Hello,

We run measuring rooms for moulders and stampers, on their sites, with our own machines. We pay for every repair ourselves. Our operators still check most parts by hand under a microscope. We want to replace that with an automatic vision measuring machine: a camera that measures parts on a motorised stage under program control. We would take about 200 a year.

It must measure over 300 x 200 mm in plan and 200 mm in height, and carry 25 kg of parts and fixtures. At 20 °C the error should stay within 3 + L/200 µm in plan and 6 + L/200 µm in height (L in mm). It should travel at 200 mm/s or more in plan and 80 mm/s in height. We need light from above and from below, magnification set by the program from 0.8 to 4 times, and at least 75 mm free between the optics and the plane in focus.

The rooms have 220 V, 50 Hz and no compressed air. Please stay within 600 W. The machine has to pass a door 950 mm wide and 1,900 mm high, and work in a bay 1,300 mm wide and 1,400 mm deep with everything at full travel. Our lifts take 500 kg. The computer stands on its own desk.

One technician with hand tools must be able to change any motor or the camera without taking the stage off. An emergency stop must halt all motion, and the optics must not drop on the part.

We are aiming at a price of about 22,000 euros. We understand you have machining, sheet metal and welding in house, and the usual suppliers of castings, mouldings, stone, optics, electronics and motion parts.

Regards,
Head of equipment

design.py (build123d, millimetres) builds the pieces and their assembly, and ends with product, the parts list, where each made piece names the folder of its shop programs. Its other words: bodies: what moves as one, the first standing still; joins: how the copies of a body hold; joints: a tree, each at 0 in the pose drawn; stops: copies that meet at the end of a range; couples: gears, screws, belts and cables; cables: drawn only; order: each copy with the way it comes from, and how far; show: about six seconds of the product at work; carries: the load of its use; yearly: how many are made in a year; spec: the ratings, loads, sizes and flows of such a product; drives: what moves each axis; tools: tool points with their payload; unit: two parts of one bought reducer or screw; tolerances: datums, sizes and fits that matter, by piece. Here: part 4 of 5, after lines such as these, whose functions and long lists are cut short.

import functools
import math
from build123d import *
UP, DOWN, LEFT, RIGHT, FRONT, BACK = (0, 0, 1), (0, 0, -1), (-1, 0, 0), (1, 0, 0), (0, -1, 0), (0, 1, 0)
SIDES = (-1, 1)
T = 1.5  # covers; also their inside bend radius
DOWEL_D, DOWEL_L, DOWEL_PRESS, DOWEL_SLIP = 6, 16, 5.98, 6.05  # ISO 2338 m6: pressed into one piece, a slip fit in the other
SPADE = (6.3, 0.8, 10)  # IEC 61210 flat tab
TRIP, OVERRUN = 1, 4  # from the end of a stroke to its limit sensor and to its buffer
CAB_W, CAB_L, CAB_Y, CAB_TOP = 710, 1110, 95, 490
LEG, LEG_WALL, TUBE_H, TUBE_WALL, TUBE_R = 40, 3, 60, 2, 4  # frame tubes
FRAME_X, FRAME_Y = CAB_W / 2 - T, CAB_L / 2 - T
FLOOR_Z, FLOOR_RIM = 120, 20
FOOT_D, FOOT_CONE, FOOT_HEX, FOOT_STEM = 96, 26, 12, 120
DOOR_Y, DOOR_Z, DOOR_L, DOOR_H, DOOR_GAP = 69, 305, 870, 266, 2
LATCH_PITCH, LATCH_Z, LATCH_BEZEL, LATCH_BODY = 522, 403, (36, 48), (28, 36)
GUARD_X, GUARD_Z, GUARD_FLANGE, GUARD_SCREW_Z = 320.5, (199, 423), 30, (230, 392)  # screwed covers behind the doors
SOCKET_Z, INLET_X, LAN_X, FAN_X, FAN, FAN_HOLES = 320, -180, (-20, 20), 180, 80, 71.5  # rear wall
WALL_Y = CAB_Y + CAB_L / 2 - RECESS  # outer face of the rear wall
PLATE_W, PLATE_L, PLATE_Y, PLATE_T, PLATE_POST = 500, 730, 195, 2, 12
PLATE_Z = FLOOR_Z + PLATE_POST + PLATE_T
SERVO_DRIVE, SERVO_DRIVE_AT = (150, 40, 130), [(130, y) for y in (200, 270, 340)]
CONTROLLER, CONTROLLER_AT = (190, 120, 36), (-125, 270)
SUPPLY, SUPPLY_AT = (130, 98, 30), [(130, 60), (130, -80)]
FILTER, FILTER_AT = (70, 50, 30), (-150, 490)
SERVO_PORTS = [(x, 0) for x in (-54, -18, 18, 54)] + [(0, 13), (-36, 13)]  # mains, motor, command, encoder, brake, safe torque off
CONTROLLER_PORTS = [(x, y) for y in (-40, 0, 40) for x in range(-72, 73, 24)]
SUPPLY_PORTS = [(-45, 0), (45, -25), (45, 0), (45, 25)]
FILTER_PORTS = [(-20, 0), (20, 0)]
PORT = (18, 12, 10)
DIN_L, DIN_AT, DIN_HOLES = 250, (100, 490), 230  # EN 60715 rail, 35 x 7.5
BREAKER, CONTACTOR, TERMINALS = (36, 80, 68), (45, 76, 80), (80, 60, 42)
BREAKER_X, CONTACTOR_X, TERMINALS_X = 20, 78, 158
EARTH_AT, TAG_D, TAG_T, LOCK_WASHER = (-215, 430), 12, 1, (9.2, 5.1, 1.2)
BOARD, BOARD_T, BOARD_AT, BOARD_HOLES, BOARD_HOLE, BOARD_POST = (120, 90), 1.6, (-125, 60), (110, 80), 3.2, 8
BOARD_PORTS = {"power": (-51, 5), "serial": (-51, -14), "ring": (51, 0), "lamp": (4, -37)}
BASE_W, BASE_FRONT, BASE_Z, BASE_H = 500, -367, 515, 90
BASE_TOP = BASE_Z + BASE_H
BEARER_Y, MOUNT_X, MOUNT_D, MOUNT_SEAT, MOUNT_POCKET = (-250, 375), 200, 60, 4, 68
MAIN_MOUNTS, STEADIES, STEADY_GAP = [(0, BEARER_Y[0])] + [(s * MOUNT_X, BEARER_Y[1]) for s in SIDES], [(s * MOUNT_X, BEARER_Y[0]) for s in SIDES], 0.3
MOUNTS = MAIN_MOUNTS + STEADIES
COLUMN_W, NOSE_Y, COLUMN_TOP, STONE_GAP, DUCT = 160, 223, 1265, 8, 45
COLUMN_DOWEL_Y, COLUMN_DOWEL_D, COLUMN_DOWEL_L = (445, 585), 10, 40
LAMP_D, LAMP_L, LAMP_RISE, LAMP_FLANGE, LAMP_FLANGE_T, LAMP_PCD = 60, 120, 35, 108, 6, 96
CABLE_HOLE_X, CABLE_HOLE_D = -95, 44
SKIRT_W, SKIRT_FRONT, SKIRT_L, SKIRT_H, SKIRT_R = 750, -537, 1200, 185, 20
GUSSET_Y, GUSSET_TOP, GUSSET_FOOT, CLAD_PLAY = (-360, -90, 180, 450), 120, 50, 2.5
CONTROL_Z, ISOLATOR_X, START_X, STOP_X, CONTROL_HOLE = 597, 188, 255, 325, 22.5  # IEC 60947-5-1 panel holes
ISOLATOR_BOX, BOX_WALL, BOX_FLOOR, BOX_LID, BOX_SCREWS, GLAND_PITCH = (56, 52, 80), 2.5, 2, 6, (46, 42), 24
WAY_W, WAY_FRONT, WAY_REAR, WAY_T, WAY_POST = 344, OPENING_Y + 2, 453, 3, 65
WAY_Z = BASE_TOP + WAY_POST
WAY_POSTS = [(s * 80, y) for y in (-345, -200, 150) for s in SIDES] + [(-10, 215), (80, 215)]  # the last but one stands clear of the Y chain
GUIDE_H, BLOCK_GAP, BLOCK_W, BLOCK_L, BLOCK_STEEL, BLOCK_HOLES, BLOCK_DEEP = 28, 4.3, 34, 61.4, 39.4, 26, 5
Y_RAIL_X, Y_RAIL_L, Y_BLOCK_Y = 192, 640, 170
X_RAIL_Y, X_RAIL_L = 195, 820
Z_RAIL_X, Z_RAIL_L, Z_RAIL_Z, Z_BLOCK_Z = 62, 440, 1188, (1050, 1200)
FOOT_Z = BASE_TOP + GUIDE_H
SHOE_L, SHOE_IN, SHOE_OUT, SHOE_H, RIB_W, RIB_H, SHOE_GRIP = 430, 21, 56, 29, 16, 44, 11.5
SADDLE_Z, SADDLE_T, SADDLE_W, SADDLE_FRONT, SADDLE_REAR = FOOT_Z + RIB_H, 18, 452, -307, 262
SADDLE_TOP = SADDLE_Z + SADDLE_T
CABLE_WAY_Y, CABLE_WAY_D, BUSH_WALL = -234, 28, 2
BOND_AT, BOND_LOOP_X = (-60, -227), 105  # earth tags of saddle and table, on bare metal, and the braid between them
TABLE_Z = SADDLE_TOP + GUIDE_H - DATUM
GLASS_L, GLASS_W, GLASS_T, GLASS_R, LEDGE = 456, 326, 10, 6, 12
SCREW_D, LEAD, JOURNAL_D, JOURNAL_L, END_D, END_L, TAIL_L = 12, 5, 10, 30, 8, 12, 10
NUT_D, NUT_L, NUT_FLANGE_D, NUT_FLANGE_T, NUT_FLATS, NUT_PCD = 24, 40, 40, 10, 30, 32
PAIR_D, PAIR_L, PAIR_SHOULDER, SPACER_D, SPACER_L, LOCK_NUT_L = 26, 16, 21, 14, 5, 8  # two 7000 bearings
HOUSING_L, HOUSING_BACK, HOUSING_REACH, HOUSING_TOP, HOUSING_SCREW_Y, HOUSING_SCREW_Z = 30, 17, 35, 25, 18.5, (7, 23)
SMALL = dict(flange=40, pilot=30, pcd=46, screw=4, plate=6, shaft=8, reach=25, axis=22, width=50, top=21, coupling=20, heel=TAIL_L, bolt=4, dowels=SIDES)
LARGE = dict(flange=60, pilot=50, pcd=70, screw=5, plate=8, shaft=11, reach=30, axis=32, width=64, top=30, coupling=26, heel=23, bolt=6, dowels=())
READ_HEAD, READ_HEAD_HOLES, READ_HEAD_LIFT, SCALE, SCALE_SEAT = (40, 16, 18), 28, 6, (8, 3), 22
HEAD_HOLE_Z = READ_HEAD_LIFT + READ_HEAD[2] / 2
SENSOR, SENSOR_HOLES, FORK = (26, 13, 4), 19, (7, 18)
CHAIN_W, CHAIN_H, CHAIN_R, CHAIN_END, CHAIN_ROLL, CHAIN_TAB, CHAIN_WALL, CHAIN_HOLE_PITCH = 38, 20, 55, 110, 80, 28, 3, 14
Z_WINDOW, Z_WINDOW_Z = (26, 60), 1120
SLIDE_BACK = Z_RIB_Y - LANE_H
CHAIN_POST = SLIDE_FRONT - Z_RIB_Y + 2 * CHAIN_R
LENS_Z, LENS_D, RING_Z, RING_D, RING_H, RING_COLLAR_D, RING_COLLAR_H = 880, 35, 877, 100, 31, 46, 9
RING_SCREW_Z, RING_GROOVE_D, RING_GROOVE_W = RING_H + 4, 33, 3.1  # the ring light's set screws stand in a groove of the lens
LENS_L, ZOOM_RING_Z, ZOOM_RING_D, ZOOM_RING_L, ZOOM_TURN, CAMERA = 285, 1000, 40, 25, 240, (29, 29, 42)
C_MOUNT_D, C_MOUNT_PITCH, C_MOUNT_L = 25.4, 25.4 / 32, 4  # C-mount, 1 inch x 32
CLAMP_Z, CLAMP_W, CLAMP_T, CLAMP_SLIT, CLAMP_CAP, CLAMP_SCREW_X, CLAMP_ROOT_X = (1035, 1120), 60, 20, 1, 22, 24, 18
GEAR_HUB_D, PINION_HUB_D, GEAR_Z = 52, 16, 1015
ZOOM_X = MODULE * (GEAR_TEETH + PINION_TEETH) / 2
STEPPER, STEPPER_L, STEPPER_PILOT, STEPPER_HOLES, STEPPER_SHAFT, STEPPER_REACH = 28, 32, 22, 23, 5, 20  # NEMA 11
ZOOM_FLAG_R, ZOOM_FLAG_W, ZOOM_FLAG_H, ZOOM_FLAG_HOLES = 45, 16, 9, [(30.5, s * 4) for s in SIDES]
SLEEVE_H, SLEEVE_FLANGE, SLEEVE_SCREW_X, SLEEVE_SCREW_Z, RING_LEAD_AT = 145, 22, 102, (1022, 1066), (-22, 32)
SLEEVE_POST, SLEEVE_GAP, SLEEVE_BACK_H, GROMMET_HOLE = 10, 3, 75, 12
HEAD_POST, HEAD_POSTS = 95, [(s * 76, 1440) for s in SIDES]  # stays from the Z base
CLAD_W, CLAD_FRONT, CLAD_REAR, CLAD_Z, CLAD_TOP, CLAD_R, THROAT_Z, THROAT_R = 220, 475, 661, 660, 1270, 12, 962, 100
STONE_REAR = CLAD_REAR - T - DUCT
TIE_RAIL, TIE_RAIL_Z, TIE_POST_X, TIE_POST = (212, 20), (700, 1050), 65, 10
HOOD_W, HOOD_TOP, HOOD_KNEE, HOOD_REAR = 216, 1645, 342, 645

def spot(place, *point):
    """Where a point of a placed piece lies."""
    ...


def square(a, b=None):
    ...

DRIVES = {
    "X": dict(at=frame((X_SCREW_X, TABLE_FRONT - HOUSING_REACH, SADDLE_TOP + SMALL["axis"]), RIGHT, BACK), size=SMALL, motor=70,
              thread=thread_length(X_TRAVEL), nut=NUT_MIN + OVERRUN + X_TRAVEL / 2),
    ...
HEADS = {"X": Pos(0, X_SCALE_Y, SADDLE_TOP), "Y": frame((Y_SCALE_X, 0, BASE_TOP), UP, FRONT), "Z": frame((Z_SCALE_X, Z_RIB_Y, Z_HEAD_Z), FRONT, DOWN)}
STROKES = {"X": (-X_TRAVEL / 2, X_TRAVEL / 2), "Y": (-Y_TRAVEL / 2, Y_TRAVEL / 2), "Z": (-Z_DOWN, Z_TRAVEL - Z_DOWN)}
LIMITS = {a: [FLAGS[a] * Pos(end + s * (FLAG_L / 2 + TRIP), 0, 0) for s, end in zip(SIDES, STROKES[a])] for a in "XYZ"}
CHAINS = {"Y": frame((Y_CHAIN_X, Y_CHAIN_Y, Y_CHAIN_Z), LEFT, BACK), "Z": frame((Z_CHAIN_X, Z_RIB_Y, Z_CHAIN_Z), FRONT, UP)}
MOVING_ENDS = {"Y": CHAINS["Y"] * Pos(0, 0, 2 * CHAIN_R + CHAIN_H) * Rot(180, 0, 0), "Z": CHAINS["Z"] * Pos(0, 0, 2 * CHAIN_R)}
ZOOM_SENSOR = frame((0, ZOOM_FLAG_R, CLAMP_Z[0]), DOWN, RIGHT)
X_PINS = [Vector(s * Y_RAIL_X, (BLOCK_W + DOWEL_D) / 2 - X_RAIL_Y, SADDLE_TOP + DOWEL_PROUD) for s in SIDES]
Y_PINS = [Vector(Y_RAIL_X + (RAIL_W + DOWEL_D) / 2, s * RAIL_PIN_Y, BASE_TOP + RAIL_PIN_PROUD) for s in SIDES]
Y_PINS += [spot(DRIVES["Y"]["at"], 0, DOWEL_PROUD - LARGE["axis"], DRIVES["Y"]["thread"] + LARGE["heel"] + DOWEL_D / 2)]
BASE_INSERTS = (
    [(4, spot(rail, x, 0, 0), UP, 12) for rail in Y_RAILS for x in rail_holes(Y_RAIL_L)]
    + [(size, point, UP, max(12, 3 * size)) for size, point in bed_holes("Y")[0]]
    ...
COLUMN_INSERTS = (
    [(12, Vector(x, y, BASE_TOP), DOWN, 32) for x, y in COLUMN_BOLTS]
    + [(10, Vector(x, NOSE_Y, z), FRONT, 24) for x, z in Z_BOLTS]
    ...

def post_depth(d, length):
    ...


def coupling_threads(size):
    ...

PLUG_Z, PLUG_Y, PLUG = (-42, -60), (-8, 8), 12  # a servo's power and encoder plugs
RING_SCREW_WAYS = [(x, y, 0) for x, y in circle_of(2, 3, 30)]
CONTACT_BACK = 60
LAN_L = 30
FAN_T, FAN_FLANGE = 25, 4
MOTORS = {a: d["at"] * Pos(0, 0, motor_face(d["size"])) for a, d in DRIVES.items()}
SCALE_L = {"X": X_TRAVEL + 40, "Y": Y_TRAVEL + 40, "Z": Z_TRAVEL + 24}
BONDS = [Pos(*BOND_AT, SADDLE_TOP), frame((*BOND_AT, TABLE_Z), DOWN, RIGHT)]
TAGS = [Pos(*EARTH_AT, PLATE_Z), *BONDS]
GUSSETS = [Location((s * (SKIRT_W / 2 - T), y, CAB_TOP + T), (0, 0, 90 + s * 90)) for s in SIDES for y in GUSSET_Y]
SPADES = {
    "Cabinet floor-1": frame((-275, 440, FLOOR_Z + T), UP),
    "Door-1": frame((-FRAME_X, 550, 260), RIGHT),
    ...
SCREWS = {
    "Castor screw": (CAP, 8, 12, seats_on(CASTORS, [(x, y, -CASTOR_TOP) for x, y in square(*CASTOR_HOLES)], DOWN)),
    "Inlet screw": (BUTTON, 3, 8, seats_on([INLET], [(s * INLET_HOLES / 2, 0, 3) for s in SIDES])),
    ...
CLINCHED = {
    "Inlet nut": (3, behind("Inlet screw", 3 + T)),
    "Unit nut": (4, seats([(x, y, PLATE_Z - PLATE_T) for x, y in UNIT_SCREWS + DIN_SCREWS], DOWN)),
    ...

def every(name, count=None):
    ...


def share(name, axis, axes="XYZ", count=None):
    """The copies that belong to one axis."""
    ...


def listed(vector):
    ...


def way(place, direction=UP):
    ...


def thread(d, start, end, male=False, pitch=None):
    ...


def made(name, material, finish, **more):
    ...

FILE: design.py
def bought(name, sold_as, material, finish, grams, threads=(), **more):
    return {name: {"bought": sold_as, "material": material, "finish": finish, "grams": grams, **({"threads": list(threads)} if threads else {}), **more}}


def stone_threads(holes, z):
    return [thread(size, p - (0, 0, z), p - (0, 0, z) - Vector(face) * depth) for size, p, face, depth in holes]


def ball_screw(screw, nut, axis, grams):
    length = DRIVES[axis]["thread"]
    name = f"ground ball screw and preloaded nut 12 x 5, C5, thread {length} long"
    return bought(screw, name, "bearing steel", "bright steel", grams,
                  [thread(SCREW_D, (0, 0, 0), (0, 0, length), True, LEAD), thread(JOURNAL_D, (0, 0, -JOURNAL_L), (0, 0, -PAIR_L - 3), True, 1)]
                  ) | bought(nut, name, "bearing steel", "grey steel", 140, [thread(SCREW_D, (0, 0, -NUT_FLANGE_T), (0, 0, HOUSING_L), pitch=LEAD)])


def servo(axis, rating, grams):
    name = f"AC servo motor 220 V {rating}, 3000 rpm, with encoder"
    return bought(f"{axis} servo", name, "aluminium", "black paint", grams) | bought(f"{axis} servo rotor", name, "steel", "bright steel", round(grams / 4))


def post_threads(d, length):
    return [thread(d, (0, 0, 0), (0, 0, -2 * d), True), thread(d, (0, 0, length), (0, 0, length - post_depth(d, length)))]


GREY, BLACK, ANODISED = "#cdcfd3 paint", "#2b2b2c paint", "#353537 anodised aluminium"
SHEET, STEEL, ALLOY = "steel DC01", "mild steel S235", "aluminium 6061-T6"
BARREL = [thread(22, (0, 0, 0), (0, 0, -16), True, 1)]
FAMILIES = [
    (STEEL, BLACK, "Leg, Bottom rail, Top rail, Cross rail, Bearer, Thread plate, Castor plate, Latch keeper, Guard strap"),
    (STEEL, "#c0281e paint", "Transit lock"),
    (SHEET, BLACK, "Cabinet floor, Side wall, Front wall, Rear wall, Door, Door hook, Cladding side, Cladding throat, Cladding lid, Drip tray"),
    (SHEET, "#353537 paint", "Stage front, Stage side left, Stage side right, Stage back"),
    (SHEET, GREY, "Skirt deck, Skirt side left, Skirt side right, Skirt gusset, Skirt back, Sleeve, Sleeve floor, Head back, Hood slope, Hood side left, Hood side right"),
    (SHEET, GREY, "Shroud front, Shroud facet left, Shroud facet right, Shroud side, Shroud top, Shroud bottom, Shroud liner"),
    (SHEET, "#4a4a4a paint", "Way cover, Way hatch"),
    (SHEET, "zinc steel", "Limit flag, Chain bracket, Chain anchor, Head plate, Y head plate, Zoom plate, Zoom flag"),
    ("galvanised steel DX51D", "zinc steel", "Electrics plate, Tie rail, Door guard"),
    (ALLOY, ANODISED, "Saddle foot, Saddle, Table, Z base, Z slide, Lens clamp, Clamp cap, Zoom gear"),
    (ALLOY, ANODISED, "Motor bracket, Y motor bracket, Tail support, Y tail support, Nut housing, Z nut housing"),
    (ALLOY, "aluminium", "Glass clamp"),
    ("free-cutting steel 11SMnPb30", "blackened steel", "Bearing cap, Bearing spacer"),
    ("brass C360", "brass", "Zoom pinion"),
    ("rubber NBR", "black rubber", "Buffer"),
    ("FR4", "green plastic", "Lighting board"),
]
PIECES = {}
for entry in [
    *[made(name, material, finish) for material, finish, names in FAMILIES for name in names.split(", ")],
    *[{name: {"bought": f"{standard} M{d}x{length}", "finish": "blackened steel"}} for name, (standard, d, length, _) in SCREWS.items()],
    *[{name: {"bought": f"CLINCH M{d}"}} for name, (d, _) in CLINCHED.items()],
    {"Jam nut": {"bought": "ISO4035 M16"}, "Fan nut": {"bought": "ISO10511 M4"}, "Column washer": {"bought": "ISO7089 M12"}},
    {"Plate standoff": {"bought": f"STANDOFF M5x{PLATE_POST}"}, "Board standoff": {"bought": f"STANDOFF M3x{PLATE_T + BOARD_POST}"}},
    {name: {"bought": f"ISO2338 {DOWEL_D}x{DOWEL_L}"} for name in ("Bracket dowel", "Saddle dowel", "Housing dowel", "Datum pin")},
    {"Column dowel": {"bought": f"ISO2338 {COLUMN_DOWEL_D}x{COLUMN_DOWEL_L}"}, "Cable gland": {"bought": "GLAND M16"}},
    {name: {"bought": "BEARING 608"} for name in ("Tail bearing outer", "Tail bearing inner")},
    bought("Granite base", "granite surface plate, grade 00, with threaded inserts", "granite", "black stone", 131200, stone_threads(BASE_INSERTS, BASE_Z)),
    bought("Granite column", "granite column, grade 00, with threaded inserts", "granite", "black stone", 81900, stone_threads(COLUMN_INSERTS, BASE_TOP)),
    bought("Stage glass", f"polished float glass {GLASS_L} x {GLASS_W} x {GLASS_T}", "glass", "clear", 3710),
    bought("Glass levelling screw", "nylon-tipped set screw M5 x 12 with locking patch", "steel", "blackened steel", 1.3, [thread(5, (0, 0, 0), (0, 0, -10), True)]),
    bought("Levelling foot", "levelling foot M16, base 96, 1000 kg", "steel", "chrome", 520, [thread(16, (0, 0, FOOT_CONE + FOOT_HEX), (0, 0, FOOT_STEM), True)]),
    bought("Granite mount", "levelling mount M16 with damping pad 60, 500 kg", "steel", "zinc steel", 290, [thread(16, (0, 0, -19), (0, 0, -64), True)]),
    bought("Hold-down washer", "large washer M10, DIN 9021, 10.5 x 30 x 2.5", "steel", "zinc steel", 12),
    bought("Hold-down pad", "rubber washer 11 x 30 x 6", "rubber", "black rubber", 5),
    bought("Castor fork", "swivel castor 75 x 32 nylon, 200 kg", "steel", "blackened steel", 520),
    bought("Castor wheel", "swivel castor 75 x 32 nylon, 200 kg", "PA6", "black plastic", 150),
    bought("Latch", "flush slam latch with spring bolt, snap-in", "PA6", "black plastic", 30),
    bought("Servo drive", "AC servo drive 220 V 200 W, 1.6 A, 5.8 A peak, with brake output, safe torque off and dynamic brake", "PC", "dark grey plastic", 800),
    bought("Motion controller", "motion controller 24 V 10 W, 3 servo axes with scale inputs, 1 stepper, Ethernet", "steel", "grey paint", 650),
    bought("Control supply", "enclosed power supply 24 V 75 W", "aluminium", "aluminium", 380),
    bought("Lighting supply", "enclosed power supply 5 V 6 A and 12 V 3 A, 65 W", "aluminium", "aluminium", 400),
    bought("Mains filter", "mains filter 250 V 10 A", "steel", "zinc steel", 160),
    bought("DIN rail", "DIN rail 35 x 7.5", "steel", "zinc steel", 85),
    bought("Breaker", "circuit breaker with residual current trip, 2-pole C6, 30 mA, 230 V", "PA6", "white plastic", 220),
    bought("Contactor", "contactor 3-pole 9 A, coil 24 V, auxiliary contacts 2 NO and 1 NC mirror", "PA6", "grey plastic", 340),
    bought("Terminal row", "rail terminal blocks 2.5 mm2, 15 ways, 7 of them earth", "PA6", "grey plastic", 120),
    bought("Earth tag", "ring terminal M5", "copper", "tin", 1),
    bought("Earth spade", "weld-on earth terminal, flat tab 6.3 x 0.8", "steel", "tin", 0.8),
    bought("Earth lock washer", "spring lock washer M5, DIN 127 B, 5.1 x 9.2 x 1.2", "spring steel", "zinc steel", 0.4),
    bought("Grommet", "rubber cable grommet, panel hole 12, bore 8, flanges 16 x 1.5", "rubber", "black rubber", 1),
    bought("Cable bush", f"flanged cable bush, hole {CABLE_WAY_D}, bore {CABLE_WAY_D - 2 * BUSH_WALL}, {SADDLE_T} long", "PA6", "black plastic", 4),
    bought("Mains inlet", "IEC C14 inlet 250 V 10 A with two fuses", "PA6", "black plastic", 25),
    bought("Ethernet socket", "RJ45 panel feed-through M22", "PA6", "black plastic", 18, BARREL),
    bought("Fan", "axial fan 80 x 80 x 25, 24 V 2 W", "PBT", "black plastic", 74),
    bought("Lower lamp", "collimated LED lamp 12 V 3 W", "aluminium", "black paint", 420),
    *[bought(f"{a} rail", f"profile rail 15, grade P, {n} long", "bearing steel", "ground steel", round(1.45 * n)) for a, n in zip("XYZ", (X_RAIL_L, Y_RAIL_L, Z_RAIL_L))],
    bought("Guide block", "profile rail carriage 15, light preload, 11.4 kN", "bearing steel", "ground steel", 180,
           [thread(4, (x, y, GUIDE_H), (x, y, GUIDE_H - BLOCK_DEEP)) for x, y in square(BLOCK_HOLES)]),
    ball_screw("X ball screw", "X ball nut", "X", 335),
    ball_screw("Ball screw", "Ball nut", "Y", 255),
    bought("Fixed bearing outer", "angular contact ball bearing pair 7000 DF, 10 x 26 x 16", "bearing steel", "bright steel", 28),
    bought("Fixed bearing inner", "angular contact ball bearing pair 7000 DF, 10 x 26 x 16", "bearing steel", "bright steel", 12),
    bought("Circlip", "external circlip DIN471 8", "spring steel", "blackened steel", 0.2, flexible=True),
    bought("Bearing nut", "bearing lock nut M10 x 1", "steel", "blackened steel", 9, [thread(JOURNAL_D, (0, 0, 0), (0, 0, LOCK_NUT_L), pitch=1)]),
    bought("Coupling", "clamping double disc coupling 20 x 25, bores 8 and 8, 1.5 N m", "aluminium", "aluminium", 16, coupling_threads(SMALL)),
    bought("Y coupling", "clamping double disc coupling 26 x 25, bores 8 and 11, 2.5 N m", "aluminium", "aluminium", 28, coupling_threads(LARGE)),
    servo("X", "100 W, 0.32 N m", 320),
    servo("Y", "200 W, 0.64 N m", 680),
    servo("Z", "100 W, 0.32 N m, 24 V holding brake", 520),
    *[bought(f"{a} scale", f"glass linear scale on elastic mounting tape, 20 um pitch with home mark, {SCALE_L[a]} long", "glass", "chrome", round(0.06 * SCALE_L[a])) for a in "XYZ"],
    bought("Read head", "optical read head 5 V, 0.5 um", "aluminium", "black paint", 30,
           [thread(3, (s * READ_HEAD_HOLES / 2, READ_HEAD[1] / 2, HEAD_HOLE_Z), (s * READ_HEAD_HOLES / 2, 0, HEAD_HOLE_Z)) for s in SIDES]),
    *[bought(name, "slotted photo sensor 24 V", "PBT", "black plastic", 5) for name in ("Limit sensor", "Zoom sensor")],
    *[bought(f"Chain {end} end", f"cable chain {CHAIN_H} x {CHAIN_W}, R{CHAIN_R}, with separators, {end} end", "PA6", "black plastic", 45) for end in ("fixed", "moving")],
    bought("Chain post", f"hexagon standoff M4 x {CHAIN_POST}, male-female", "steel", "zinc steel", 23, post_threads(4, CHAIN_POST)),
    bought("Way cover post", f"hexagon standoff M4 x {WAY_POST}, male-female", "steel", "zinc steel", 21, post_threads(4, WAY_POST)),
    bought("Sleeve post", f"hexagon standoff M4 x {SLEEVE_POST}, male-female", "steel", "zinc steel", 3, post_threads(4, SLEEVE_POST)),
    bought("Tie post", f"hexagon standoff M4 x {TIE_POST}, male-female", "steel", "zinc steel", 3, post_threads(4, TIE_POST)),
    bought("Head post", f"hexagon standoff M5 x {HEAD_POST}, male-female", "steel", "zinc steel", 41, post_threads(5, HEAD_POST)),
    bought("Lid post", f"hexagon standoff M5 x {DUCT}, male-female", "steel", "zinc steel", 19, post_threads(5, DUCT)),
    bought("Zoom lens", "zoom lens 0.7 to 4.5 x, C-mount", "aluminium", "black paint", 480, [thread(C_MOUNT_D, (0, 0, LENS_L), (0, 0, LENS_L + C_MOUNT_L), True, C_MOUNT_PITCH)]),
    bought("Zoom ring", "zoom lens 0.7 to 4.5 x, C-mount", "aluminium", "black paint", 30),
    bought("Camera", "GigE colour camera 1.6 MP, 12 V 3 W, C-mount", "aluminium", "dark grey paint", 70, [thread(C_MOUNT_D, (0, 0, 0), (0, 0, C_MOUNT_L + 1), pitch=C_MOUNT_PITCH)]),
    bought("Ring light", "LED ring light 5 V 10 W, 5 rings of 8 sectors", "aluminium", "#232323 paint", 330,
           [thread(3, (x * RING_COLLAR_D / 2, y * RING_COLLAR_D / 2, RING_SCREW_Z), (x * LENS_D / 2, y * LENS_D / 2, RING_SCREW_Z)) for x, y, _ in RING_SCREW_WAYS]),
    bought("Zoom stepper", "stepper motor NEMA 11, 24 V 0.67 A, 0.06 N m", "steel", "black paint", 90, [thread(2.5, (x, y, 0), (x, y, 4.5)) for x, y in square(STEPPER_HOLES)]),
    bought("Zoom stepper rotor", "stepper motor NEMA 11, 24 V 0.67 A, 0.06 N m", "steel", "bright steel", 22),
    bought("Isolator plate", "rotary isolator operator 22 mm, plate 48 x 48", "PA6", "#e3bd2d plastic", 30, BARREL),
    bought("Isolator knob", "rotary isolator operator 22 mm, plate 48 x 48", "PA6", "#b8323a plastic", 12),
    bought("Start bezel", "push button operator 22 mm, momentary", "zinc", "chrome", 30, BARREL),
    bought("Start cap", "push button operator 22 mm, momentary", "PC", "#22b560 plastic", 3),
    bought("Stop guard", "guard collar for a 22 mm emergency stop", "PA6", "#e3bd2d plastic", 16),
    bought("Stop body", "emergency stop operator 22 mm, twist release", "PA6", "black plastic", 16, BARREL),
    bought("Stop mushroom", "emergency stop operator 22 mm, twist release", "PA6", "#b8323a plastic", 14),
    bought("Panel nut", "panel nut M22 x 1", "PA6", "black plastic", 2, [thread(22, (0, 0, 0), (0, 0, 5), pitch=1)]),
    bought("Isolator contacts", "isolator switch block, 2-pole, 250 V 16 A", "PA6", "black plastic", 70),
    bought("Isolator box", "rear enclosure IP54 for a 22 mm isolator, with lid", "PC", "grey plastic", 60,
           [thread(3, (x, y, -ISOLATOR_BOX[2]), (x, y, 10 - ISOLATOR_BOX[2])) for x, y in square(*BOX_SCREWS)]),
    bought("Isolator lid", "rear enclosure IP54 for a 22 mm isolator, with lid", "PC", "grey plastic", 18,
           [thread(16, (s * GLAND_PITCH / 2, 0, 0), (s * GLAND_PITCH / 2, 0, BOX_LID), pitch=1.5) for s in SIDES]),
    bought("Start contacts", "switch contact block 1 NO, 24 V 3 A", "PA6", "black plastic", 30),
    bought("Stop contacts", "switch contact block 2 NC, 24 V 3 A", "PA6", "black plastic", 40),
]:
    PIECES |= entry


def drive_pieces(a):
    """The copies of one drive, by what they do."""
    n, twin = "XYZ".index(a) + 1, "XZ".find(a) + 1
    shared = {role: f"{name}-{n}" for role, name in dict(
        outer="Fixed bearing outer", inner="Fixed bearing inner", tail_outer="Tail bearing outer", tail_inner="Tail bearing inner", clip="Circlip",
        cap="Bearing cap", spacer="Bearing spacer", lock="Bearing nut", head="Read head", flag="Limit flag").items()}
    sized = {role: f"{name}-{twin}" if twin else f"Y {name.lower()}-1" for role, name in dict(
        bracket="Motor bracket", tail="Tail support", coupling="Coupling", plate="Head plate").items()}
    return shared | sized | dict(
        screw="X ball screw-1" if a == "X" else f"Ball screw-{n - 1}", nut="X ball nut-1" if a == "X" else f"Ball nut-{n - 1}",
        housing="Z nut housing-1" if a == "Z" else f"Nut housing-{n}", near=f"Buffer-{2 * n - 1}", far=f"Buffer-{2 * n}",
        motor=f"{a} servo-1", rotor=f"{a} servo rotor-1", scale=f"{a} scale-1")


PARTS = {a: drive_pieces(a) for a in "XYZ"}


def parts(a, roles):
    return [PARTS[a][role] for role in roles.split()]


def motor_screw_names(a):
    return every("Y motor screw") if a == "Y" else share("Motor screw", a, "XZ")


def bracket_screw_names(a):
    return every("Y bracket screw") if a == "Y" else share("Bracket screw", a, "XZ")


def carried(a):
    """What an axis moves of its own drive and sensors."""
    return parts(a, "nut housing flag scale") + share("Ball nut screw", a) + share("Flag screw", a) + every(f"{a} block screw") * (a != "X")


def named(text):
    return [name if name[-1].isdigit() else name + "-1" for name in text.split(", ")]


def all_of(text):
    return [copy for name in text.split(", ") for copy in every(name)]


BLOCKS = {a: share("Guide block", a, count=12) for a in "XYZ"}
BRACKET_DOWELS = {a: share("Bracket dowel", a, "XZ", 4) for a in "XZ"}
HOUSING_DOWELS = {a: share("Housing dowel", a, "XY", 4) for a in "XY"}
DATUM_PINS = every("Datum pin", len(X_PINS + Y_PINS))
PINS = {"X": DATUM_PINS[:len(X_PINS)], "Y": DATUM_PINS[len(X_PINS):]}
BODIES = {
    "frame": [],
    "saddle": carried("Y") + BLOCKS["Y"] + BLOCKS["X"] + share("Housing screw", "Y", "XY") + HOUSING_DOWELS["Y"] + share("Chain end screw", "Y", "YZ")
    + named("Saddle, Saddle dowel, Saddle foot-1, Saddle foot-2, Chain bracket, Chain moving end-1, Limit sensor-1, Limit sensor-2, Cable bush")
    + named("Earth tag-2, Earth lock washer-2, Bond screw-1") + all_of("Saddle screw, X block screw, Chain bracket screw, Chain bracket nut")
    + motor_screw_names("X") + bracket_screw_names("X") + BRACKET_DOWELS["X"] + PINS["X"] + parts("X", "bracket tail outer tail_outer cap near far motor head plate")
    + [copy for name in ("Bearing cap screw", "Tail screw", "Read head screw", "Head plate screw", "Sensor screw") for copy in share(name, "X")],
    "table": carried("X") + every("X rail", 2) + every("Glass clamp", 4) + share("Housing screw", "X", "XY") + HOUSING_DOWELS["X"]
    + named("Table, Stage glass, Stage front, Stage side left, Stage side right, Stage back, Earth tag-3, Earth lock washer-3, Bond screw-2")
    + all_of("X rail screw, Glass levelling screw, Glass clamp screw, Stage screw, Stage front screw, Stage nut"),
    "slide": carried("Z") + BLOCKS["Z"] + every("Lens clamp", 2) + every("Clamp cap", 2) + every("Sleeve post", 4) + every("Chain post", 2) + share("Chain end screw", "Z", "YZ")
    + named("Z slide, Chain moving end-2, Zoom lens, Zoom plate, Zoom stepper, Zoom sensor, Camera, Ring light, Sleeve, Sleeve floor, Grommet")
    + all_of("Z housing screw, Clamp root screw, Clamp screw, Zoom plate screw, Stepper screw, Zoom sensor screw, Ring set screw, Sleeve screw"),
    **{f"{a} screw": parts(a, "screw inner tail_inner clip spacer lock coupling rotor") + share("Coupling screw", a) for a in "XYZ"},
    "zoom ring": named("Zoom ring, Zoom gear, Zoom flag") + all_of("Gear set screw, Zoom flag screw"),
    "zoom pinion": named("Zoom stepper rotor, Zoom pinion, Pinion set screw"),
}


def joined(how, one, others):
    return [[one, other, how] for other in others]


SIDE_NAMES = ("left", "right")
JOINS = [
    # MIG welds in the frame; stitch and plug welds on its sheets
    *[j for k in (1, 2) for rail in ("Bottom rail", "Top rail") for j in joined("weld", f"{rail}-{k}", [f"Leg-{2 * k - 1}", f"Leg-{2 * k}"])],
    *joined("weld", "Cross rail-1", named("Leg-1, Leg-3")), *joined("weld", "Cross rail-2", named("Leg-2, Leg-4")), *joined("weld", "Cross rail-3", named("Leg-1, Leg-3")),
    *[j for k in (1, 2) for j in joined("weld", f"Bearer-{k}", every("Top rail", 2)) + joined("weld", f"Castor plate-{k}", every("Bottom rail", 2) + ["Cabinet floor-1"])],
    *[[plate, under, "weld"] for plate, under in zip(every("Thread plate", 9), every("Leg", 4) + [f"Bearer-{BEARER_Y.index(y) + 1}" for _, y in MOUNTS])],
    *[j for k in (1, 2) for j in joined("weld", f"Side wall-{k}", named(f"Top rail-{k}, Bottom rail-{k}, Front wall, Rear wall"))],
    *joined("weld", "Front wall-1", named("Leg-1, Leg-3")), *joined("weld", "Rear wall-1", named("Leg-2, Leg-4")),
    *[[f"Door hook-{k}", f"Door-{k}", "weld"] for k in (1, 2)],
    *[[keeper, f"Top rail-{k // 2 + 1}", "weld"] for k, keeper in enumerate(every("Latch keeper", 4))],
    *[[strap, f"{rail}-{k // 2 + 1}", "weld"] for k, strap in enumerate(every("Guard strap", 4)) for rail in ("Top rail", "Bottom rail")],
    *[[spade, sheet, "weld"] for spade, sheet in zip(every("Earth spade", len(SPADES)), SPADES)],
    *[[f"Door hook-{k}", f"Bottom rail-{k}", "rests"] for k in (1, 2)],
    *[j for k in range(4) for j in joined("snap", f"Latch-{k + 1}", [f"Door-{k // 2 + 1}", f"Latch keeper-{k + 1}"])],
    # TIG welds in the covers, dressed flush
    *joined("weld", "Skirt deck-1", named("Skirt side left, Skirt side right")),
    *[j for side in SIDE_NAMES for sheet in (f"Skirt side {side}-1", "Skirt deck-1") for j in joined("weld", sheet, share("Skirt gusset", side, SIDE_NAMES, len(GUSSETS)))],
    *joined("weld", "Hood slope-1", named("Hood side left, Hood side right")),
    *joined("weld", "Cladding throat-1", every("Cladding side", 2)),
    ["Sleeve floor-1", "Sleeve-1", "weld"], ["Shroud liner-1", "Shroud bottom-1", "weld"], ["Grommet-1", "Sleeve floor-1", "snap"],
    *[j for k, side in enumerate(SIDE_NAMES) for j in joined("weld", f"Shroud facet {side}-1", named(f"Shroud front, Shroud side-{k + 1}"))],
    *[j for end in ("top", "bottom") for j in joined("weld", f"Shroud {end}-1", named("Shroud front, Shroud side-1, Shroud side-2"))],
    *joined("press", "Cabinet floor-1", every("Plate standoff", 6) + every("Transit nut")), *joined("press", "Electrics plate-1", every("Board standoff", 4) + all_of("Unit nut, Earth nut")),
    *joined("press", "Rear wall-1", every("Inlet nut")), *joined("press", "Chain bracket-1", every("Chain bracket nut")),
    *joined("press", "Head back-1", every("Shroud nut")), *joined("press", "Cladding lid-1", every("Cladding nut")),
    *joined("press", "Chain anchor-1", every("Chain anchor nut")), *joined("press", "Cladding throat-1", every("Throat nut")),
    *[j for side in SIDE_NAMES for sheet, nut in (("Stage side", "Stage nut"), ("Hood side", "Hood nut"), ("Skirt side", "Skirt nut"), ("Skirt side", "Skirt back nut"))
      for j in joined("press", f"{sheet} {side}-1", share(nut, side, SIDE_NAMES))],
    ["Saddle dowel-1", "Saddle foot-2", "press"], *joined("press", "Saddle-1", PINS["X"] + ["Cable bush-1"]),
    *joined("press", "Granite base-1", PINS["Y"] + every("Column dowel", 2)),
    *[j for a in "XZ" for j in joined("press", PARTS[a]["bracket"], BRACKET_DOWELS[a])],
    *[j for a in "XY" for j in joined("press", PARTS[a]["housing"], HOUSING_DOWELS[a])],
    # Drives; the tail journal is k5 in its bearing, and both are drawn at the nominal size
    *[[*parts(a, pair), how] for a in "XYZ" for pair, how in (
        ("coupling screw", "clamp"), ("coupling rotor", "clamp"), ("tail_inner screw", "press"), ("clip screw", "snap"), ("near cap", "glue"), ("far tail", "glue"))],
    ["X scale-1", "Table-1", "glue"], ["Y scale-1", "Saddle foot-2", "glue"], ["Z scale-1", "Z slide-1", "glue"],
    *joined("rests", "Granite base-1", every("Granite mount", len(MAIN_MOUNTS))),
    *joined("rests", "Stage glass-1", every("Glass levelling screw")),
    *joined("clamp", "Zoom lens-1", every("Clamp cap", 2)),
    *joined("snap", "DIN rail-1", named("Breaker, Contactor, Terminal row")),
    ["Isolator contacts-1", "Isolator plate-1", "snap"], ["Start contacts-1", "Start bezel-1", "snap"], ["Stop contacts-1", "Stop body-1", "snap"],
]

CARRIER = {"X": "saddle", "Y": "frame", "Z": "frame"}
JOINTS = [
    {"name": "Y", "type": "slide", "on": "frame", "moves": "saddle", "at": [0, 0, FOOT_Z], "axis": BACK},
    {"name": "X", "type": "slide", "on": "saddle", "moves": "table", "at": [0, 0, SADDLE_TOP], "axis": RIGHT},
    {"name": "Z", "type": "slide", "on": "frame", "moves": "slide", "at": [0, SLIDE_BACK, sum(Z_BLOCK_Z) / 2], "axis": UP},
]
for joint in JOINTS:
    joint["range"] = [end + s * OVERRUN for s, end in zip(SIDES, STROKES[joint["name"]])]
RANGES = {joint["name"]: joint["range"] for joint in JOINTS}
JOINTS += [
    {"name": "zoom", "type": "hinge", "on": "slide", "moves": "zoom ring", "at": [0, 0, GEAR_Z], "axis": UP, "range": [-ZOOM_TURN / 2, ZOOM_TURN / 2]},
    {"name": "zoom motor", "type": "hinge", "on": "slide", "moves": "zoom pinion", "at": [ZOOM_X, 0, GEAR_Z], "axis": UP},
    *[{"name": f"{a} screw", "type": "hinge", "on": CARRIER[a], "moves": f"{a} screw", "at": listed(d["at"].position), "axis": listed(way(d["at"]))} for a, d in DRIVES.items()],
]
SENSE = {"X": 1, "Y": -1, "Z": -1}  # 1 where the axis runs from the motor toward the tail


def thrust(torque):
    """Newtons from a servo's N m, through a ball screw of 90% efficiency."""
    return round(2 * math.pi * torque * 0.9 / (LEAD / 1000))


# Cables
def run(body, d, *points):
    """A cable's way along straight lines, with each corner rounded to a little over three diameters."""
    points = [Vector(p) for p in points]
    ways = [(b - a).normalized() for a, b in zip(points, points[1:])]
    through = [(points[0], ways[0])]
    for corner, before, after in zip(points[1:], ways, ways[1:]):
        lead = 3.4 * d * math.tan(math.radians(before.get_angle(after)) / 2)
        through += [(corner - before * lead, before), (corner + after * lead, after)]
    return [[body, listed(p), listed(w)] for p, w in through + [(points[-1], ways[-1])]]


def chained(axis, lane, body):
    """Through a cable chain, from its fixed end to its moving end."""
    low, middle, place = CHAIN_H / 2, CHAIN_R + CHAIN_H / 2, CHAINS[axis]
    points = [("frame", 0, low, RIGHT), ("frame", CHAIN_R, middle, UP), (body, 0, low + 2 * CHAIN_R, LEFT)]
    return [[on, listed(spot(place, x, lane, z)), listed(way(place, w))] for on, x, z, w in points]


def port(at, size, ports, k):
    return Vector(at[0] + ports[k][0], at[1] + ports[k][1], PLATE_Z + size[2] + PORT[2])


def rises(point, z):
    return [point, (point.X, point.Y, z)]


def cable(d, colour, *runs):
    return {"d": d, "finish": f"{colour} rubber", "through": sum(runs, [])}


def link(d, colour, start, z, *onward):
    """From a terminal in the cabinet up to the height z, across, and on along the given points."""
    first = Vector(onward[0])
    return run("frame", d, *rises(start, z), (first.X, first.Y, z), *onward)


def wire(d, colour, start, z, *onward):
    return cable(d, colour, link(d, colour, start, z, *onward))


def servo_port(a, k):
    return port(SERVO_DRIVE_AT["XYZ".index(a)], SERVO_DRIVE, SERVO_PORTS, k)


def controller(k):
    return port(CONTROLLER_AT, CONTROLLER, CONTROLLER_PORTS, k)


def supply(n, k):
    return port(SUPPLY_AT[n], SUPPLY, SUPPLY_PORTS, k)


def terminal(x, size, side, offset=0):
    return Vector(x + offset, DIN_AT[1] + side * (size[1] / 2 + 22) / 2, PLATE_Z + size[2] - 18)


def board(name):
    return Vector(BOARD_AT[0] + BOARD_PORTS[name][0], BOARD_AT[1] + BOARD_PORTS[name][1], PLATE_Z + BOARD_POST + BOARD_T)


def to_control(x, offset):
    """Up in front of the granite and forward to a contact block."""
    riser, z = min(x + offset, FRAME_X - LEG - 12), CONTROL_Z
    return [(riser, BASE_FRONT - 18, z), (x + offset, BASE_FRONT - 70, z), (x + offset, SKIRT_FRONT + CONTACT_BACK, z)]


def to_wall(x, depth):
    return [(x, WALL_Y - depth - 45, SOCKET_Z), (x, WALL_Y - depth, SOCKET_Z)]

def plug(a, k, local):
    """The middle of a face of a servo's plug."""
    hand, half = (-1 if a == "Y" else 1), DRIVES[a]["size"]["flange"] / 2
    return spot(MOTORS[a], hand * (half + 8) + local[0], PLUG_Y[k] + 5 * local[1], PLUG_Z[k] + PLUG / 2 * local[2])


DUCT_Y = STONE_REAR + 15


def x_cable(d, colour, start, z, lane, hole, *onward):
    """To the saddle: through the granite and the Y chain, along the left foot, over the rail and up through the saddle's cable way."""
    first, last = (spot(CHAINS["Y"], -CHAIN_END, lane, CHAIN_H / 2 + rise) for rise in (0, 2 * CHAIN_R))
    hx, hy, over = hole[0] - Y_RAIL_X, hole[1] + CABLE_WAY_Y, last.Z + 18
    fixed = link(d, colour, start, z, (CABLE_HOLE_X + hole[0], hole[1], first.Z), first - (0, 60, 0), first)
    moving = run("saddle", d, last, (last.X, 0, last.Z), (last.X, -100, over), (last.X, -SHOE_L / 2, over), (hx, hy, over), (hx, hy, Vector(onward[0]).Z), *onward)
    return cable(d, colour, fixed, chained("Y", lane, "saddle"), moving)


def z_cable(d, colour, start, lane, *onward, level=0):
    """To the slide: up the duct, along the granite, through the Z base and the Z chain."""
    first, last = (spot(CHAINS["Z"], -CHAIN_END, lane, CHAIN_H / 2 + rise) for rise in (0, 2 * CHAIN_R))
    x, z = max(first.X, 5 - CLAD_W / 2), Z_WINDOW_Z + level
    fixed = run("frame", d, *start, (x, DUCT_Y, Vector(start[-1]).Z), (x, DUCT_Y, z), (x, first.Y, z), first - (0, 0, 40), first)
    moving = run("slide", d, last, (last.X, last.Y, onward[0][2]), *onward)
    return cable(d, colour, fixed, chained("Z", lane, "slide"), moving)


def braid():
    """A flat copper braid that rolls between saddle and table."""
    (x, y), low, high = BOND_AT, SADDLE_TOP + TAG_T, TABLE_Z - TAG_T
    points = [("saddle", x + TAG_D / 2, low, RIGHT), ("saddle", BOND_LOOP_X, low, RIGHT), ("saddle", BOND_LOOP_X + (high - low) / 2, (low + high) / 2, UP),
              ("table", BOND_LOOP_X, high, LEFT), ("table", x + TAG_D / 2, high, LEFT)]
    return cable(1.5, EARTH, [[body, [px, y, pz], listed(w)] for body, px, pz, w in points])


def chain_side(axis, lane, body):
    place, low = CHAINS[axis], CHAIN_H / 2
    ends = [[on, listed(spot(place, -CHAIN_ROLL, lane, z)), listed(way(place, w))] for on, z, w in (("frame", low, RIGHT), (body, low + 2 * CHAIN_R, LEFT))]
    return {"d": 5, "finish": "black plastic", "through": [ends[0], *chained(axis, lane, body), ends[1]]}


def over_column(x, y, z, lane=0):
    """Up the duct, forward over the granite and up inside the hood."""
    over = COLUMN_TOP + 15 - lane
    return [(x, DUCT_Y + lane, over), (x, y - lane, over), (x, y - lane, z)]


def to_z_motor(end, lane=0):
    return [*over_column(end.X, HOOD_KNEE + 50, end.Z, lane), end]


def to_z_sensor(end, z, lane=0):
    return [(end.X, DUCT_Y + lane, z), (end.X, end.Y, z), end]


def to_y_sensor(end, along):
    edge = math.copysign(BASE_W / 2 + 14, end.X)
    return [(edge, end.Y + along, end.Z), (end.X, end.Y + along, end.Z), end]


def over_saddle(x, y, end):
    return [(x, CABLE_WAY_Y + y, end.Z), (x, end.Y, end.Z), end]


def limit_lead(a, k):
    return spot(LIMITS[a][k], -SIDES[k] * SENSOR[0] / 2, 0, SENSOR[2] / 2)


def head_lead(a):
    return spot(HEADS[a], (-1 if a == "X" else 1) * READ_HEAD[0] / 2, -5, READ_HEAD_LIFT + 2)


def earth(x, y):
    return spot(TAGS[0], x * TAG_D / 2, y * TAG_D / 2, TAG_T)


def to_spade(sheet, *by):
    """By the given points, then straight on to the spade's tip."""
    return [*(by or [spot(SPADES[sheet], 0, 0, SPADE[2] + 13)]), spot(SPADES[sheet], 0, 0, SPADE[2])]


def to_door(door):
    """Down, under the guard and up again behind the door."""
    tip, low = spot(SPADES[door], 0, 0, SPADE[2] + 13), (FLOOR_Z + TUBE_H + GUARD_Z[0]) / 2
    return to_spade(door, (math.copysign(GUARD_X - 30, tip.X), tip.Y, low), (tip.X, tip.Y, low), tip)


def earth_terminal(k):
    return terminal(TERMINALS_X, TERMINALS, SIDES[k % 2], 7 * (k // 2) - 37)


EARTH = "#9bb830"
CAMERA_TOP = LENS_Z + LENS_L + CAMERA[2] + 10
# Rails:
#   220 V 10 A: fused inlet, isolator in its own box, breaker with a 30 mA trip, filter, terminal row; from there both supplies, and the
#     three servo drives through the contactor.
#   24 V 3 A, control supply: controller with the zoom stepper's driver, the six limit sensors and the zoom's home sensor, fan, Z brake,
#     contactor coil, stop loop.
#   12 V 3 A and 5 V 6 A, lighting supply: camera and lighting board; the board dims the lower lamp (12 V) and the ring's 5 x 8 zones (5 V).
#   5 V 0.5 A, controller: the three read heads.
# Each servo has a power cable (4 x 0.75 mm2, 5.8 A peak) and an encoder cable to its drive; each drive has a command cable to the controller.
# The stop button has two channels. Its first contact lies in the coil's circuit with the start button, which the contactor's first auxiliary
# contact latches; the second auxiliary contact feeds the Z drive's brake output, so that the brake lifts only while that drive holds the slide.
# Its second contact feeds the safe torque off inputs of the three drives, which brake their motors at once, and the controller's stop input,
# which also cuts the stepper's driver. The controller and the scales stay on, and the controller enables the drives again only once the
# contactor's mirror contact has shown that it dropped.
# Earth runs from the inlet to the plate's stud and on to the terminal row; from there to each spade, through the Y chain to the saddle and
# by a braid to the table, and in each mains cable to its unit.
CABLES = [
    cable(7, "black", run("frame", 7, *to_wall(INLET_X, 28)[::-1], (INLET_X, WALL_Y - 73, 405), (ISOLATOR_X - GLAND_PITCH / 2, BASE_FRONT - 18, 405), *to_control(ISOLATOR_X, -GLAND_PITCH / 2))),
    wire(7, "black", terminal(BREAKER_X, BREAKER, 1), 415, *to_control(ISOLATOR_X, GLAND_PITCH / 2)),
    wire(6, "black", terminal(BREAKER_X, BREAKER, -1), 240, port(FILTER_AT, FILTER, FILTER_PORTS, 1)),
    wire(6, "black", port(FILTER_AT, FILTER, FILTER_PORTS, 0), 260, terminal(TERMINALS_X, TERMINALS, 1, 30)),
    wire(6, "black", terminal(TERMINALS_X, TERMINALS, 1, 10), 245, terminal(CONTACTOR_X, CONTACTOR, 1, 12)),
    wire(3, EARTH, earth(0, 1), 290, *to_wall(INLET_X - 9, 28)),
    wire(3, EARTH, earth(1, 0), 275, earth_terminal(6)),
    wire(3, EARTH, earth_terminal(0), 252, *to_spade("Cabinet floor-1")),
    wire(3, EARTH, earth_terminal(1), 298, *to_door("Door-1")),
    wire(3, EARTH, earth_terminal(5), 285, *to_door("Door-2")),
    wire(3, EARTH, earth_terminal(2), 424, *to_spade("Skirt side left-1", (-290, 560, 560))),
    wire(3, EARTH, earth_terminal(3), 305, *to_spade("Cladding lid-1")),
    wire(3, EARTH, earth_terminal(4), 410, *to_spade("Head back-1", (97, DUCT_Y + 6, 1070))),
    wire(3, EARTH, earth_terminal(7), 420, *to_spade("Cladding side-2", (84, DUCT_Y, 900), (84, 560, 900))),
    wire(3, EARTH, earth_terminal(8), 430, *to_spade("Hood side right-1", *over_column(72, 400, 1330))),
    wire(3, EARTH, earth_terminal(9), 440, *to_spade("Shroud top-1", *over_column(40, 370, 1540), (40, 250, 1540))),
    wire(3, EARTH, earth_terminal(10), 362, *to_spade("Way cover-1", (CABLE_HOLE_X, -14, WAY_Z - 25), (CABLE_HOLE_X, -70, WAY_Z - 25))),
    wire(3, EARTH, earth_terminal(11), 388, *to_spade("Way hatch-1", (-BASE_W / 2 - 14, 420, WAY_Z - 25), (-120, 420, WAY_Z - 25))),
    wire(3, EARTH, earth_terminal(12), 382, *to_spade("Drip tray-1")),
    x_cable(3, EARTH, earth_terminal(13), 376, 1, (5, 7), spot(BONDS[0], -TAG_D / 2, 0, TAG_T + 0.5) + (-100, 0, 6), spot(BONDS[0], -TAG_D / 2, 0, TAG_T + 0.5)),
    braid(),
    *[wire(6, "black", terminal(TERMINALS_X, TERMINALS, -1, 10 + 15 * n), 345 + 8 * n, supply(n, 0)) for n in (0, 1)],
    *[wire(6, "black", terminal(CONTACTOR_X, CONTACTOR, -1, 14 * (k - 1)), 320 - 7 * k, servo_port(a, 0)) for k, a in enumerate("XYZ")],
    wire(4, "red", supply(0, 1), 215, controller(6)),
    *[wire(2, colour, supply(0, 3) + (3 * s, 0, 0), 342 + 2 * s, *to_wall(FAN_X + 3 * s, T + FAN_T)) for s, colour in zip(SIDES, ("red", "black"))],
    wire(4, "red", supply(0, 2), 230, *to_control(STOP_X, 9)),
    cable(4, "red", run("frame", 4, *[(x, SKIRT_FRONT + CONTACT_BACK + y, CONTROL_Z - 8) for x, y in ((STOP_X - 9, 0), (STOP_X - 9, 25), (START_X + 9, 25), (START_X + 9, 0))])),
    wire(4, "red", terminal(CONTACTOR_X, CONTACTOR, 1, -14), 395, *to_control(START_X, -9)),
    wire(4, "red", servo_port("X", 5) - (4, 0, 0), 385, *to_control(STOP_X, -9)),
    *[wire(3, "red", servo_port(a, 5) + (4, 0, 0), 296, servo_port(b, 5) - (4, 0, 0)) for a, b in ("XY", "YZ")],
    wire(3, "red", servo_port("Z", 5) + (4, 0, 0), 302, controller(10)),
    wire(3, "red", terminal(CONTACTOR_X, CONTACTOR, 1, 19), 270, controller(11)),
    wire(5, "red", supply(1, 1), 222, board("power")),
    wire(3, "grey", controller(0), 205, board("serial")),
    wire(4, "black", board("lamp"), 300, (0, 0, BASE_TOP + LAMP_RISE - LAMP_L)),
    wire(5, "blue", controller(20), 280, *to_wall(LAN_X[1], LAN_L)),
    *[wire(5, "grey", controller(k), 330 + k / 2, servo_port(a, 2)) for k, a in zip((5, 13, 19), "XYZ")],
    x_cable(7, "orange", servo_port("X", 1), 365, 12, (2, -7), plug("X", 0, UP)),
    x_cable(4, "green", servo_port("X", 3), 372, 5.5, (-5, -6), plug("X", 1, UP) + (30, 0, -16), plug("X", 1, UP) + (14, 0, 0), plug("X", 1, UP)),
    x_cable(3, "grey", controller(1), 340, -3, (-4, 7), *over_saddle(-144, 0, head_lead("X"))),
    x_cable(2.5, "grey", controller(2), 345, -7, (3, 3), *over_saddle(-138, 3, limit_lead("X", 0) + (0, 0, 1))),
    x_cable(2.5, "grey", controller(3), 350, -11, (8, 0), *over_saddle(-133, -3, limit_lead("X", 1) + (0, 0, 1))),
    *[wire(d, colour, servo_port("Y", 1 + 2 * k), 378 + 6 * k, plug("Y", k, DOWN) + (0, DUCT_Y - plug("Y", k, DOWN).Y - 6 * k, 0), plug("Y", k, DOWN))
      for k, (d, colour) in enumerate(((7, "orange"), (4, "green")))],
    wire(3, "grey", controller(4), 358, *to_y_sensor(head_lead("Y"), -25)),
    *[wire(2.5, "grey", controller(7 + k), 300 + 5 * k, *to_y_sensor(limit_lead("Y", k), -SIDES[k] * 18)) for k in (0, 1)],
    wire(7, "orange", servo_port("Z", 1), 390, *to_z_motor(plug("Z", 0, (2, -1, 0)))),
    wire(3, "red", supply(0, 2) + (6, 0, 0), 296, terminal(CONTACTOR_X, CONTACTOR, 1, 4)),
    wire(3, "red", terminal(CONTACTOR_X, CONTACTOR, 1, -5), 334, servo_port("Z", 4) + (4, 0, 0)),
    wire(3, "red", servo_port("Z", 4) - (4, 0, 0), 370, *to_z_motor(plug("Z", 0, (-4, -1, 0)))),
    wire(4, "green", servo_port("Z", 3), 400, *to_z_motor(plug("Z", 1, (-1, -1, 0)), 6)),
    wire(3, "grey", controller(18), 352, *to_z_sensor(head_lead("Z"), Z_WINDOW_Z + 10)),
    *[wire(2.5, "grey", controller(16 + k), 356 + 4 * k, *to_z_sensor(limit_lead("Z", k), Z_WINDOW_Z + SIDES[k] * 14, 4 * k)) for k in (0, 1)],
    z_cable(6, "blue", [*to_wall(LAN_X[0], LAN_L)[::-1], (LAN_X[0], WALL_Y - LAN_L - 45, 385)], -10,
            (-45, 65, 1175), (-45, 65, 1260), (-6, 0, 1260), (-6, 0, CAMERA_TOP)),
    z_cable(6, "black", rises(board("ring"), 310), -3.5, (-50, 55, 1182), (-50, 55, 985), (*RING_LEAD_AT, 960), (*RING_LEAD_AT, RING_Z + RING_H)),
    z_cable(3, "red", rises(supply(1, 2), 325), 1.5, (-60, 40, 1188), (-60, 40, 1245), (8, 0, 1245), (8, 0, CAMERA_TOP)),
    z_cable(4, "grey", rises(controller(15), 290), 5.5, (ZOOM_X, 65, 1168), (ZOOM_X, 0, 1168), (ZOOM_X, 0, CLAMP_Z[0] + STEPPER_L)),
    z_cable(2.5, "grey", rises(controller(9), 284), 10, (-42, ZOOM_FLAG_R, 1162), (-42, ZOOM_FLAG_R, CLAMP_Z[0] - SENSOR[2] / 2),
            spot(ZOOM_SENSOR, -SENSOR[0] / 2, 0, SENSOR[2] / 2), level=8),
    *[chain_side(axis, s * (CHAIN_W - CHAIN_WALL) / 2, body) for axis, body in (("Y", "saddle"), ("Z", "slide")) for s in SIDES],
]


# Order of assembly
def put(names, side=None, travel=None, **more):
    names = named(names) if isinstance(names, str) else names
    return [{"put": names, **({"from": listed(side), "travel": travel} if side is not None else {}), **more}]


def driven(name, only=None, well=0):
    """Screws or clinch nuts go in along their own axes, one step for each direction. well: how deep they are sunk."""
    places, travel = (SCREWS[name][3], SCREWS[name][2] + 3 + well) if name in SCREWS else (CLINCHED[name][1], 4)
    steps = {}
    for copy, place in zip(every(name), places):
        if only is None or copy in only:
            steps.setdefault(tuple(way(place)), []).append(copy)
    return [step for side, names in steps.items() for step in put(names, side, travel)]


def group(name, *steps):
    return [{"group": name, "steps": sum(steps, [])}]


def fit(name, side=None, travel=None, **more):
    return put(["@" + name], side, travel, **more)


def drive_unit(a, **way_in):
    """Built on the bench, then set on its bed and screwed down; the nut still floats in its housing."""
    d, p = DRIVES[a], PARTS[a]
    tail, up, long = way(d["at"]), way(d["at"], BACK), d["thread"] + 70
    return group(
        f"{a} drive",
        put([p["bracket"]]), put(parts(a, "outer inner"), tail, 25), put([p["cap"]], tail, 10), driven("Bearing cap screw", share("Bearing cap screw", a)),
        put([p["near"]], tail, 10), put(parts(a, "screw nut"), tail, 70), put([p["spacer"]], -tail, 70), put([p["lock"]], -tail, 65),
        put([p["coupling"]], -tail, 50), put(parts(a, "motor rotor"), -tail, 40), driven("Y motor screw" if a == "Y" else "Motor screw", motor_screw_names(a)),
        driven("Coupling screw", share("Coupling screw", a)), put([p["housing"]], tail, long),
        put(HOUSING_DOWELS[a], way(d["at"], RIGHT), 15) if a in HOUSING_DOWELS else [],
        put([p["far"]], tail, 40), put([p["tail"]], tail, 30), put(parts(a, "tail_outer tail_inner"), tail, 30), put([p["clip"]], tail, 20),
    ) + fit(f"{a} drive", **way_in) + (put(BRACKET_DOWELS[a], up, 70) if a in BRACKET_DOWELS else []) + driven(
        "Y bracket screw" if a == "Y" else "Bracket screw", bracket_screw_names(a), d["size"]["axis"] + d["size"]["top"]) + driven("Tail screw", share("Tail screw", a))


def nut_fixed(a):
    """The housing is screwed to its carriage; then the nut is run toward the motor, where it centres itself, and is tightened."""
    if a == "Z":
        return driven("Z housing screw") + put(share("Ball nut screw", a), path=[[0, 0, 70], [0, -150, 0]])
    return driven("Housing screw", share("Housing screw", a, "XY")) + driven("Ball nut screw", share("Ball nut screw", a))


def sensors(a):
    return put(share("Limit sensor", a, count=6), way(HEADS[a]), 30) + driven("Sensor screw", share("Sensor screw", a))


def read_head(a):
    """Slid in under its scale, and set by its signal."""
    side = way(HEADS[a], BACK)
    return (group(f"{a} head", put([PARTS[a]["head"]]), put([PARTS[a]["plate"]], side, 10), driven("Read head screw", share("Read head screw", a)))
            + fit(f"{a} head", side, 50) + driven("Head plate screw", share("Head plate screw", a)))


def bond(k):
    side = way(BONDS[k - 1])
    return put(f"Earth tag-{k + 1}", side, 10) + put(f"Earth lock washer-{k + 1}", side, 10) + driven("Bond screw", [f"Bond screw-{k}"])


def targets(a):
    return put(parts(a, "scale flag"), -way(HEADS[a]), 20) + driven("Flag screw", share("Flag screw", a))


def spade(sheet, **path):
    return put(f"Earth spade-{list(SPADES).index(sheet) + 1}", None if path else way(SPADES[sheet]), 10, **path)


def door(k, s):
    """It is hooked over the bottom rail and swung shut; then its latches are swung in, bolt first, until they snap."""
    return (group(f"door {k}", put(f"Door-{k}"), put(f"Door hook-{k}", (-s, 0, 0), 50), spade(f"Door-{k}"))
            + fit(f"door {k}", (s, 0, 0), 120, turn={"at": [s * CAB_W / 2, 0, DOOR_Z - DOOR_H / 2 + DOOR_GAP], "axis": BACK, "angle": s * 20})
            + put(share("Latch", s, SIDES, 4), (s, 0, 0), 50, turn={"at": [s * CAB_W / 2, 0, LATCH_Z + LATCH_BEZEL[1] / 2], "axis": BACK, "angle": -s * 30}))


def skirt_wing(side, out, *more):
    nuts = [driven(name, share(name, side, SIDE_NAMES)) for name in ("Skirt nut", "Skirt back nut")]
    gussets = put(share("Skirt gusset", side, SIDE_NAMES, len(GUSSETS)), -Vector(out), 60)
    return group(f"{side} wing", put(f"Skirt side {side}"), *nuts, *more, gussets) + fit(f"{side} wing", out, GUSSET_TOP + 10)


def chain(a, end, screw):
    side = way((CHAINS if end == "fixed" else MOVING_ENDS)[a])
    return put(f"Chain {end} end-{'YZ'.index(a) + 1}", side, 30) + driven(screw, share(screw, a, "YZ"))


def through_door(names, *first):
    """In through the right door's opening, and by the first moves to their places."""
    return put(names, path=[*first, [CAB_W, 0, 0]])


def behind_controls(names, depth):
    """In through the deck's opening, and forward to the panel."""
    return put(names, path=[[0, depth, 0], [-200, 0, 0], [0, 0, 120]])


ORDER = sum([
    # Cabinet
    put("Leg-1"), put("Bottom rail-1, Top rail-1", BACK, 50), put("Leg-2", BACK, 50), put(every("Cross rail", 3), RIGHT, 50),
    put("Leg-3, Leg-4", RIGHT, 50), put("Bottom rail-2, Top rail-2", RIGHT, 50), put(every("Thread plate", 4), DOWN, 20), put(every("Castor plate", 2), DOWN, 50),
    group("floor", put("Cabinet floor"), put(every("Plate standoff", 6), DOWN, 15), driven("Transit nut"), spade("Cabinet floor-1")), fit("floor", UP, 400),
    put(every("Bearer", 2), UP, 70), put(every("Thread plate", 9)[4:], UP, 30), put(every("Latch keeper", 4), DOWN, 20),
    *[put(share("Guard strap", s, SIDES, 4), (s, 0, 0), 50) for s in SIDES],
    put("Side wall-1", LEFT, 20), put("Side wall-2", RIGHT, 20), put("Front wall", FRONT, 20), put("Rear wall", BACK, 20), driven("Inlet nut"),
    put(every("Jam nut", 4), DOWN, 20), put(every("Levelling foot", 4), DOWN, 60),
    *[put(f"Castor fork-{k}, Castor wheel-{k}", DOWN, 40) for k in range(1, 5)], driven("Castor screw"),
    put("Mains inlet, Ethernet socket-1, Ethernet socket-2", BACK, 40), driven("Inlet screw"), put("Panel nut-4, Panel nut-5", FRONT, 40), put("Fan", FRONT, 30), driven("Fan screw"),
    *[put([nut], path=[[0, -9, 0], [-x / 2, 0, y / 2]]) for nut, (x, y) in zip(every("Fan nut", 4), square(FAN_HOLES))],
    put("Transit lock", UP, 400), driven("Transit screw"),
    # Granite: the column is dowelled and bolted to its base on the surface table, and the two are slung on to the cabinet
    put(every("Jam nut", 9)[4:], UP, 20), put(every("Granite mount", 5), UP, 70),
    group("granite", put("Granite base"), put(PINS["Y"] + every("Column dowel", 2), UP, 30), put("Granite column", UP, 50),
          put(every("Column washer", 4), DOWN, 30), driven("Column bolt")),
    fit("granite", UP, 50), *[through_door(every(name, 4), [0, 0, -150], [0, 60, 0]) for name in ("Hold-down pad", "Hold-down washer", "Hold-down bolt")],
    group("electrics", put("Electrics plate"), put(every("Board standoff", 4), DOWN, 15), driven("Unit nut"), driven("Earth nut"),
          put(every("Servo drive", 3) + named("Motion controller, Control supply, Lighting supply, Mains filter, DIN rail, Lighting board, Earth tag"), UP, 20),
          driven("Unit screw"), driven("Board screw"), put("Earth lock washer", UP, 10), driven("Earth screw"), put("Breaker, Contactor, Terminal row", UP, 20)),
    fit("electrics", path=[[0, 0, 60], [650, 0, 0]]), through_door(every("Plate screw"), [0, 0, 180]),
    # Column covers; the duct stays open until its cables are laid
    put(every("Lid post", 4) + every("Tie post", 4), BACK, 20), put(every("Tie rail", 2), BACK, 45), driven("Tie rail screw"),
    group("cladding", put("Cladding throat"), driven("Throat nut"), put("Cladding side-1", LEFT, 20), put("Cladding side-2", RIGHT, 20),
          spade("Cladding side-2", path=[[-20, 0, 0], [0, 150, 0]])), fit("cladding", FRONT, 460), driven("Throat screw"),
    group("head back", put("Head back"), driven("Shroud nut"), spade("Head back-1")), fit("head back", FRONT, 120), driven("Head back screw"), driven("Throat ear screw"),
    # Y axis
    put(every("Y rail", 2), UP, 30), driven("Y rail screw"), put(BLOCKS["Y"][::2], FRONT, 200), put(BLOCKS["Y"][1::2], BACK, 200),
    put("Lower lamp", UP, 130), driven("Lamp screw"), sensors("Y"),
    group("left foot", put("Saddle foot-1"), put([PARTS["Y"]["flag"]], DOWN, 20), driven("Flag screw", share("Flag screw", "Y")),
          group("chain bracket", put("Chain bracket"), driven("Chain bracket nut")), fit("chain bracket", RIGHT, 20), driven("Chain bracket screw"),
          chain("Y", "moving", "Chain end screw")),
    group("right foot", put("Saddle foot-2"), put("Y scale", DOWN, 20), put("Saddle dowel", UP, 20)),
    fit("left foot", UP, 70), fit("right foot", UP, 70), driven("Y block screw"),
    drive_unit("Y", path=[[-10, 0, 0], [0, 0, 90]]), nut_fixed("Y"), read_head("Y"),
    group("chain anchor", put("Chain anchor"), driven("Chain anchor nut"), chain("Y", "fixed", "Chain anchor screw")), fit("chain anchor", UP, 70), driven("Anchor foot screw"),
    group("drip tray", put("Drip tray"), spade("Drip tray-1")), fit("drip tray", FRONT, 30), driven("Tray screw"),
    put(every("Way cover post", len(WAY_POSTS)), UP, 90),
    *[group(sheet.lower(), put(sheet), spade(f"{sheet}-1")) + fit(sheet.lower(), UP, 30) for sheet in ("Way cover", "Way hatch")], driven("Way cover screw"), driven("Hatch screw"),
    # X axis: on the bench the blocks run on the table's rails while they are tightened, the front pair against its pins
    group("stage", put("Table"), put(every("X rail", 2), DOWN, 30), driven("X rail screw"), targets("X"), driven("Glass levelling screw"), bond(2),
          put(BLOCKS["X"][::2], LEFT, 260), put(BLOCKS["X"][1::2], RIGHT, 260),
          group("saddle", put("Saddle"), put(PINS["X"] + ["Cable bush-1"], UP, 25), sensors("X"), bond(1)), fit("saddle", DOWN, 40), driven("X block screw")),
    fit("stage", UP, 40), driven("Saddle screw"), drive_unit("X", side=FRONT, travel=80), nut_fixed("X"), read_head("X"),
    put("Stage glass", UP, 30), put(every("Glass clamp", 4), UP, 20), driven("Glass clamp screw"),
    *[group(f"{side} edge", put(f"Stage side {side}"), driven("Stage nut", share("Stage nut", side, SIDE_NAMES))) + fit(f"{side} edge", (s, 0, 0), 40) for s, side in zip(SIDES, SIDE_NAMES)],
    put("Stage back", BACK, 30), driven("Stage screw"), put("Stage front", FRONT, 120), driven("Stage front screw"),
    # Z axis
    group("Z bed", put("Z base"), put(every("Head post", 2), BACK, 15)), fit("Z bed", FRONT, 110), driven("Z base bolt"), driven("Head post screw"),
    put(every("Z rail", 2), FRONT, 30), driven("Z rail screw"), put(BLOCKS["Z"][::2], UP, 420), put(BLOCKS["Z"][1::2], UP, 270),
    sensors("Z"), drive_unit("Z", side=FRONT, travel=90), chain("Z", "fixed", "Chain anchor screw"),
